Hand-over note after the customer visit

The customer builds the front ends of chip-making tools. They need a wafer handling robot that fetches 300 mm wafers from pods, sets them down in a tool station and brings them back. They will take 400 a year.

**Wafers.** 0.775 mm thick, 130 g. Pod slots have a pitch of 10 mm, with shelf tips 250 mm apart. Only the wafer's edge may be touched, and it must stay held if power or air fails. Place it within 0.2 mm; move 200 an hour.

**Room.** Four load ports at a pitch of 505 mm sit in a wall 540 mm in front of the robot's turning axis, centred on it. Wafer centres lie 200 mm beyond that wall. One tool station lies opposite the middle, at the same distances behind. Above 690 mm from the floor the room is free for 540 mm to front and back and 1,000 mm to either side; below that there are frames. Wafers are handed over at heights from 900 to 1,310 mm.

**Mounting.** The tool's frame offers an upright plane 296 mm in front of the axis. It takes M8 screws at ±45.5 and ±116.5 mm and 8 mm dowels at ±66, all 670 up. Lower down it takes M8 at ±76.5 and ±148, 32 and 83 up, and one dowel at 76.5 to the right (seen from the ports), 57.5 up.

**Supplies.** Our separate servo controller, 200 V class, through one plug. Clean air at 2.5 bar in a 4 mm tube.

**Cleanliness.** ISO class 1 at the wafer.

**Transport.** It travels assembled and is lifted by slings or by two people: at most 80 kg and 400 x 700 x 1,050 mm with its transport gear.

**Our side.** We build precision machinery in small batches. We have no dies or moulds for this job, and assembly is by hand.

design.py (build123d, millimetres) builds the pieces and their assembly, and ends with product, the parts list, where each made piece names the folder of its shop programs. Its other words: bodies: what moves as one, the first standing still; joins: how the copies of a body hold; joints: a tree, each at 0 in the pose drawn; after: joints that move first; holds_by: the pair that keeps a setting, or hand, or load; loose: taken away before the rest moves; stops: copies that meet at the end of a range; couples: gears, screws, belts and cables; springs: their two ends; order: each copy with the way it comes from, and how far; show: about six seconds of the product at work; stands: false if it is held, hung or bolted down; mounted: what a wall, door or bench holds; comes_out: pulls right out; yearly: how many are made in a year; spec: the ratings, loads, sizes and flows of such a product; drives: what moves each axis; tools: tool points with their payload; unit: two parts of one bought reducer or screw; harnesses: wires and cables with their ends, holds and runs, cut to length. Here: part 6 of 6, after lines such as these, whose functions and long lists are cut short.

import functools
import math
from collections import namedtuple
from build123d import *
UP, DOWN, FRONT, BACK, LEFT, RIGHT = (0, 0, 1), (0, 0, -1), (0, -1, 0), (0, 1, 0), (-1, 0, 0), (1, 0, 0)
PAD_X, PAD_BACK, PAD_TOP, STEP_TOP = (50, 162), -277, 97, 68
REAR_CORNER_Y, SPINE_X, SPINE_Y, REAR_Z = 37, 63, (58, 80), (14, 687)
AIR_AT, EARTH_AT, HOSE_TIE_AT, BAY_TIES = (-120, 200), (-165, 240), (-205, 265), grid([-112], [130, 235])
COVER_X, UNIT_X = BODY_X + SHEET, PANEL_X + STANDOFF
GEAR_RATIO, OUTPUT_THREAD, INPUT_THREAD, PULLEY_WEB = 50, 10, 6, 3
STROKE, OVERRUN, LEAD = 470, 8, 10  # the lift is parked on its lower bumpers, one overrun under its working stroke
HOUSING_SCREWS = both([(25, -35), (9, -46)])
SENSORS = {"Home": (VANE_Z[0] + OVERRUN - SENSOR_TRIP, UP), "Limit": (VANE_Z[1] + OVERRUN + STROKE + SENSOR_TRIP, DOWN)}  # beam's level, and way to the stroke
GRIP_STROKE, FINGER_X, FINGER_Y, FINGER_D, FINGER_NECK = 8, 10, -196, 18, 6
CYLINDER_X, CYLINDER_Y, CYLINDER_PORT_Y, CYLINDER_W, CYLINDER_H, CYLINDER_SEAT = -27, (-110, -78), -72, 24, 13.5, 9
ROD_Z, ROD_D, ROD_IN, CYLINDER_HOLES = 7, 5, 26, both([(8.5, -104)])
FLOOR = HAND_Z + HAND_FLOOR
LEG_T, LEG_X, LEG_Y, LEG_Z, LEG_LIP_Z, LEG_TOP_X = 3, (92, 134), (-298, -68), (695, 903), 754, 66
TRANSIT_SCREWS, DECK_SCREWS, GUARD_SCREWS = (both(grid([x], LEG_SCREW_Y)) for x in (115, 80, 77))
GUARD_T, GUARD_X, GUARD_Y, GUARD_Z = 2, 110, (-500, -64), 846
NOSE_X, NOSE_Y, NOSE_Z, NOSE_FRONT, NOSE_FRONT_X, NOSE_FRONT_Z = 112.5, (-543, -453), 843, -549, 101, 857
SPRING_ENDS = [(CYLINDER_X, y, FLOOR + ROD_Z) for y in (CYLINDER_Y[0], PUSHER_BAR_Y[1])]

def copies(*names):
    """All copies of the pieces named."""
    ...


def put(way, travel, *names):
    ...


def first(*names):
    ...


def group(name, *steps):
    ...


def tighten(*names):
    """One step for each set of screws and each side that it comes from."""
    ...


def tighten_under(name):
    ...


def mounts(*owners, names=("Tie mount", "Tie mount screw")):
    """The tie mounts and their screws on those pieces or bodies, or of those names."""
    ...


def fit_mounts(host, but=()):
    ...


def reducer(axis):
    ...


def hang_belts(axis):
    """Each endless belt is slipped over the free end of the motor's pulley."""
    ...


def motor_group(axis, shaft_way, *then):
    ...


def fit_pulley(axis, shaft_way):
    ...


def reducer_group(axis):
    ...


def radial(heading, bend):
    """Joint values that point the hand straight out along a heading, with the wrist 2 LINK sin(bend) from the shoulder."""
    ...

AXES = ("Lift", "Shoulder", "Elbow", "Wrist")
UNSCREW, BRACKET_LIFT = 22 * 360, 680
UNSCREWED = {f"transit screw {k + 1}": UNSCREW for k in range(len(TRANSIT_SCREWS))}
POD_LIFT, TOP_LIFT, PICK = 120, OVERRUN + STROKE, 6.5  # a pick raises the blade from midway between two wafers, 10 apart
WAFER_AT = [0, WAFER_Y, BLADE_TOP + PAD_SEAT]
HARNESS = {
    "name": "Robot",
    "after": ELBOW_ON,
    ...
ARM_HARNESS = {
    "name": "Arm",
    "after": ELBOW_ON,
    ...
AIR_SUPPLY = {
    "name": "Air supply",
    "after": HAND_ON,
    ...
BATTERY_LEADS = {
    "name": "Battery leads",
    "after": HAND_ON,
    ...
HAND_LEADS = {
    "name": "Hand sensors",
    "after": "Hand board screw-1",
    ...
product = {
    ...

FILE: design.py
    "couples": [
        {"follows": "lift input", "drive": "lift", "ratio": -360 / LEAD, "between": ["Ball screw-1", "Ball nut-1"], "unit": True},
        {"follows": "shoulder input", "drive": "shoulder", "ratio": GEAR_RATIO, "between": ["Shoulder wave generator-1", "Shoulder reducer output-1"], "unit": True},
        *[{"follows": f"{axis.lower()} input", "drive": axis.lower(), "ratio": GEAR_RATIO + 1,  # the circular spline is the output
           "between": [f"{axis} wave generator-1", f"{axis} reducer output-1"], "unit": True} for axis in AXES[2:]],
        *[{"follows": f"{axis.lower()} rotor", "drive": f"{axis.lower()} input", "between": [f"{axis} motor pulley-1", f"{axis} pulley-1"],
           "belt": belt} for axis in AXES for belt in copies(f"{axis} belt")],
    ],
    "springs": [{"copy": "Grip spring-1", "from": ["hand", SPRING_ENDS[0]], "to": ["pusher", SPRING_ENDS[1]]}],
    # Motor torque x belt x gearing x efficiency (screw 0.85, bevel head 0.97, strain wave 0.67), within the reducers' ratings; the cylinder at 2.5 bar.
    "drives": [
        {"joint": "lift", "by": copies("Lift motor case", "Lift motor shaft"), "rated": 840, "peak": 2500, "speed": 400, "brake": True},
        {"joint": "shoulder", "by": copies("Shoulder motor case", "Shoulder motor shaft"), "rated": 37, "peak": 98, "speed": 200, "brake": False},
        {"joint": "elbow", "by": copies("Elbow motor case", "Elbow motor shaft"), "rated": 15, "peak": 45, "speed": 350, "brake": False},
        {"joint": "wrist", "by": copies("Wrist motor case", "Wrist motor shaft"), "rated": 3.7, "peak": 12, "speed": 350, "brake": False},
        {"joint": "grip", "by": copies("Grip cylinder", "Grip rod"), "rated": 13, "peak": 14.5, "speed": 50, "brake": False},
        {"joint": "fan", "by": copies("Fan frame", "Fan rotor"), "rated": 0.003, "peak": 0.006, "speed": 27000, "brake": False},
    ],
    "tools": [{"on": "Blade-1", "at": WAFER_AT, "payload_kg": 0.13}],  # one wafer
    "harnesses": [HARNESS, ARM_HARNESS, AIR_SUPPLY, BATTERY_LEADS, HAND_LEADS],
    "stands": False,
    "mounted": ["Column-1"],
    # The earth screws take their lugs when the harnesses are laid
    "order": [
        first("Column"), put(BACK, 20, "Bracket dowel", "Rear bush"), put(RIGHT, 15, "Motor bush"), *fit_mounts("Column", but=("floor middle", "floor right")),
        put(LEFT, 30, "Cable guard"), *tighten("Cable guard screw", "Fin earth screw"),
        put(BACK, 160, "Guide rail"), *tighten("Rail screw"), *[put(UP, 8, copy) for copy in mounts("tie floor right")],
        *[step for block, nipple, way in ((1, 1, DOWN), (3, 2, DOWN), (2, 3, UP), (4, 4, UP))
          for step in (group(f"block {block}", first(f"Guide block-{block}"), put(way, 8, f"Grease nipple-{nipple}")), put(UP, 670, f"@block {block}"))],
        put(BACK, 130, "Slide plate"), *tighten("Block screw"), put(BACK, 12, "Carriage dowel"),
        motor_group("Lift", UP, *fit_pulley("Lift", UP)),
        group("lift drive",
              first("Ball screw", "Ball nut"), put(FRONT, 8, "Grease nipple-5"), put(UP, 610, "Nut housing"), *tighten("Nut screw"),
              group("drive bracket", first("Drive bracket"), put(DOWN, 20, "Bumper-3", "Bumper-4"), *tighten("Belt adjuster")), put(UP, 110, "@drive bracket"),
              put(UP, 60, "Thrust bearing inner-1", "Thrust bearing outer-1"), put(UP, 60, "Thrust bearing inner-2", "Thrust bearing outer-2"),
              put(UP, 40, "Lock nut"), put(UP, 40, "Bearing retainer"), *tighten("Retainer screw"),
              put(DOWN, 20, "Foot bearing inner", "Foot bearing outer"),
              group("foot bracket", first("Foot bracket"), put(UP, 20, "Bumper-1", "Bumper-2")), put(DOWN, 40, "@foot bracket"),
              put(UP, 180, "@lift motor"), put(UP, 10, "Lift plate washer"), *tighten("Lift plate screw"),
              put(RIGHT, 10, "Screw key"), put(UP, 30, "Lift pulley"), put(RIGHT, 25, "Lift pulley screw"), *hang_belts("Lift")),
        put(BACK, 310, "@lift drive"), *tighten("Bracket screw"),
        group("chain", first("Cable bracket"), *fit_mounts("Cable bracket"), put(BACK, 40, "Cable chain", "Chain end"), *tighten("Chain end screw")),
        group("lift tube", first("Carriage"), put(UP, 20, "Lift tube"), *tighten("Tube screw"), put(BACK, 10, "Home vane"), *tighten("Vane screw"),
              put(DOWN, 60, "@chain"), *tighten("Cable bracket screw", "Carriage earth screw")),
        put(BACK, 160, "@lift tube"), *tighten("Carriage screw"), *[{"put": [copy], "path": [[-32, 0, 0], [0, 80, 0]]} for copy in copies("Chain screw")],
        # The nut housing's screws are driven with the lift raised
        *[{"put": [copy], "path": [[0, 0, -44], [-10 - x, -10 - y, 0], [0, 120, 0]]} for copy, (x, y) in zip(copies("Housing screw"), HOUSING_SCREWS)],
        *[group(f"{name.lower()} sensor", first(f"Sensor bracket-{k}"), put(way, 15, f"{name} sensor"), *tighten(f"{name} sensor screw"))
          for k, (name, (_, way)) in enumerate(SENSORS.items(), 1)],
        put(LEFT, 40, "@home sensor"), put(LEFT, 40, "@limit sensor"), *tighten("Sensor bracket screw"),
        *[{"put": [copy], "path": [[0, 0, 14], [0, 180, 0]]} for copy in mounts("tie floor middle")],
        put(BACK, 100, "Fan frame", "Fan rotor"), *tighten("Fan screw"),
        group("electrics", first("Electrics panel"), put(LEFT, 12, "Standoff"), put(RIGHT, 20, "Battery board", "Encoder battery", "Grip valve"),
              *tighten("Board screw", "Battery screw", "Valve screw"), put(FRONT, 8, "Grip throttle"), put(DOWN, 8, "Exhaust filter")),
        put(RIGHT, 110, "@electrics"), *tighten("Panel screw", "Earth screw"),
        group("tube cap", first("Tube cap"), put(DOWN, 90, "Shoulder hollow shaft"), *tighten("Shoulder flange screw")),
        put(UP, 50, "@tube cap"), *tighten("Cap screw"), put(UP, 80, *reducer("Shoulder")),
        group("shoulder ring", first("Shoulder ring"), put(UP, 20, "Shoulder seal", "Shoulder stop pin")),
        put(UP, 80, "@shoulder ring"), *tighten("Shoulder housing screw"),
        put(UP, 70, "Top cover"), put(UP, 50, "Belt hatch"), *tighten("Hatch screw"),
        # The shoulder's and the elbow's motor go in with their belts on, which pass over the driven pulleys, as these have no flanges.
        reducer_group("Elbow"), motor_group("Elbow", UP, *fit_pulley("Elbow", UP), *hang_belts("Elbow")),
        group("lower link", first("Lower link"), put(DOWN, 10, "Shoulder stop block"), put(UP, 10, "Elbow stop block"),
              *tighten("Stop block screw", "Lower link earth screw"),
              put(DOWN, 110, "@elbow reducer"), *tighten("Elbow housing screw"), put(UP, 20, "Elbow seal"),
              put(DOWN, 70, "@elbow motor"), put(DOWN, 70, "Elbow plate washer"), *tighten("Elbow plate screw"),
              put(DOWN, 75, "Bridge spacer"), put(DOWN, 40, "Elbow shaft bridge"), *tighten("Bridge screw"),
              put(UP, 25, "Index plate"), *tighten("Index screw")),
        put(UP, 40, "@lower link"), *tighten("Shoulder output screw"),
        put(UP, 90, "Shoulder pulley"), *tighten("Shoulder pulley screw"),
        motor_group("Shoulder", DOWN, *fit_pulley("Shoulder", DOWN), *hang_belts("Shoulder")),
        put(UP, 90, "@shoulder motor"), put(UP, 70, "Shoulder plate washer"), *tighten("Shoulder plate screw"),
        reducer_group("Wrist"), motor_group("Wrist", DOWN),
        group("wrist belt", first("Wrist motor pulley"), put(RIGHT, 20, "Wrist set screw"), *hang_belts("Wrist")),
        group("upper link", first("Upper link"), *fit_mounts("Upper link"), put(DOWN, 15, "Elbow stop pin"), *tighten("Upper link earth screw"),
              put(DOWN, 70, "@wrist reducer"), *tighten("Wrist housing screw"), put(UP, 20, "Wrist seal"),
              put(UP, 60, "@wrist motor"), put(UP, 70, "Wrist plate washer"), *tighten("Wrist plate screw"), put(DOWN, 30, "@wrist belt")),
        put(UP, 10, "Lower lid seal"), put(UP, 70, "@upper link"), *tighten("Elbow output screw"), put(UP, 50, "Elbow coil cup"), *tighten("Elbow cup screw"),
        group("elbow shaft", first("Elbow hollow shaft"), *fit_mounts("Elbow hollow shaft")), put(UP, 120, "@elbow shaft"), put(DOWN, 40, "Elbow circlip"),
        put(UP, 10, "Upper lid seal"), put(UP, 15, "Upper link lid"), *tighten("Upper lid screw"),
        group("blade", first("Blade"), put(UP, 10, "Tip pad", "Heel pad")),
        group("grip stop", first("Grip stop screw"), put(FRONT, 18, "Grip stop nut")),
        group("pusher", first("Pusher"), put(DOWN, 10, "Pusher finger"), *tighten("Finger screw"), put(BACK, 30, "@grip stop"),
              group("cylinder", first("Grip cylinder", "Grip rod"), put(FRONT, 30, "Grip spring")), put(BACK, 10, "@cylinder")),
        group("hand", first("Hand case"), put(DOWN, 15, "Wrist stop pin", "Blade dowel"), put(DOWN, 15, "Blade shim"),
              *tighten("Hand earth screw"), *fit_mounts("Hand case"),
              {"put": ["Wafer sensor-1"], "path": [[0, 76, 0], [0, 0, 20]]}, *tighten("Wafer sensor screw"),
              put(UP, 25, "Grip rail"), *tighten("Grip rail screw"), {"put": ["Grip block-1"], "path": [[0, 36, 0], [0, 0, 20]]},
              put(UP, 25, "@pusher"), *tighten("Pusher screw", "Cylinder screw"),
              put(UP, 25, "Board spacer"), put(UP, 25, "Hand board"), *tighten("Hand board screw"),
              put(DOWN, 15, "@blade"), put(DOWN, 10, "Blade clamp"), *tighten("Blade screw")),
        put(UP, 60, "@hand"), *tighten("Wrist output screw"), put(UP, 70, "Wrist hollow shaft"), *tighten("Wrist flange screw"),
        group("hand lid", first("Hand lid"), put(DOWN, 5, "Lid liner")), put(UP, 10, "@hand lid"), *tighten("Hand lid screw"),
        *[{"put": [copy], "path": [[0, 0, -5], [170, 0, 0]]} for copy in copies("Wrist cover seal", "Wrist cover")], *tighten_under("Wrist cover screw"),
        {"put": ["Lower link lid-1"], "path": [[0, 0, 2], [170, 0, 0]]}, *tighten("Lower lid screw"),  # from above, with the elbow swung out
        put(DOWN, 8, "Elbow cover seal"), put(DOWN, 10, "Elbow cover"), *tighten_under("Elbow cover screw"),
        group("left rear cover", first("Left rear cover"), put(RIGHT, 10, *copies("Cover nut")[:6])),
        group("right rear cover", first("Right rear cover"), put(LEFT, 10, *copies("Cover nut")[6:])),
        put(BACK, 170, "@left rear cover"), put(BACK, 170, "@right rear cover"), *tighten("Rear cover screw", "Top cover screw", "Skirt screw"),
        put(BACK, 30, "Spine cover"), *tighten("Spine cover screw"),
        put(FRONT, 70, "Service cover"), *tighten("Service cover screw"),
        group("connector cover", first("Connector cover"), put(LEFT, 10, "Connector nut"), put(RIGHT, 25, "Connector housing", "Connector latch"),
              *tighten("Connector screw"), put(RIGHT, 25, "Air inlet"), put(LEFT, 20, "Air inlet nut")),
        put(RIGHT, 60, "@connector cover"), put(LEFT, 40, "Side cover"), *tighten("Side cover screw"),
        put(RIGHT, 20, "Battery hatch"), *tighten("Battery hatch screw"),
        put(LEFT, 40, "Handle-1"), put(RIGHT, 40, "Handle-2"), *tighten("Handle screw"),
        group("left leg", first("Left foot"), put(UP, 70, "Leg-1"), put(DOWN, 10, "Leg spacer-1", "Leg spacer-2"), put(DOWN, 10, "Guard nut-1", "Guard nut-2"),
              put(RIGHT, 40, "Transit pad-1")),
        group("right leg", first("Right foot"), put(UP, 70, "Leg-2"), put(DOWN, 10, "Leg spacer-3", "Leg spacer-4"), put(DOWN, 10, "Guard nut-3", "Guard nut-4"),
              put(LEFT, 40, "Transit pad-2")),
        group("bracket", first("Hand guard"), put(DOWN, 10, "Guard nut-5", "Guard nut-6"), put(DOWN, 70, "@left leg"), put(DOWN, 70, "@right leg"),
              *tighten("Guard screw"), put(FRONT, 60, "Guard nose"), *tighten("Nose screw")),
        put(UP, 200, "@bracket"),
        *[{"put": [copy], "path": [[0, 0, 85], [math.copysign(60, x), 0, 0]]} for copy, (x, _) in zip(copies("Transit screw"), TRANSIT_SCREWS)],
    ],

    "show": [
        {"move": UNSCREWED, "seconds": 0.2},
        {"move": {"bracket": BRACKET_LIFT}, "seconds": 0.5},
        {"move": {"lift": POD_LIFT, "grip": GRIP_STROKE, **radial(0, 0)}, "seconds": 0.7},
        {"move": radial(0, 45), "seconds": 0.7},
        {"move": {"lift": POD_LIFT + PICK}, "seconds": 0.2},
        {"move": {"grip": 0}, "seconds": 0.2},
        {"move": radial(0, 0), "seconds": 0.7},
        {"move": {"lift": TOP_LIFT, **radial(110, 0)}, "seconds": 1.2},
        {"move": radial(110, 65), "seconds": 0.8},
        {"move": {"grip": GRIP_STROKE}, "seconds": 0.2},
        {"move": {"lift": TOP_LIFT - PICK}, "seconds": 0.2},
        {"move": radial(110, 10), "seconds": 0.7},
    ],
    "spec": {
        "grams": 63000,  # an estimate: robot 56 kg, shipping bracket 7 kg
        "size": [2 * PAD_X[1], SPINE_Y[1] - NOSE_FRONT, LEG_Z[1] + 2 * GUARD_T],
        "wafer": 300, "volts": 200, "watts": 730, "bar": 2.5, "range_c": [5, 30],
        "loads": [
            {"on": "Blade-1", "newtons": 2, "way": list(DOWN), "at": WAFER_AT},  # a wafer, with the lift at half a g
            *[{"on": f"Handle-{k}", "newtons": 350, "way": list(UP)} for k in (1, 2)],  # carried by two
        ],
        "work": [
            {"drive": "lift", "by": "motor", "out": "lift", "travel": STROKE, "newtons": 380, "rated": 840},
            {"drive": "grip", "by": "fluid", "out": "grip", "travel": GRIP_STROKE, "newtons": 3, "rated": 13},
        ],
        "flows": [{"of": "air", "bar": 2.5, "in": [COVER_X + 6, *AIR_AT], "out": [CYLINDER_X, CYLINDER_Y[1] - 4, FLOOR + ROD_Z], "bore": 1}],
        "mates": [["Blade-1", "end effector 300", WAFER_AT, list(UP)]],
    },
}
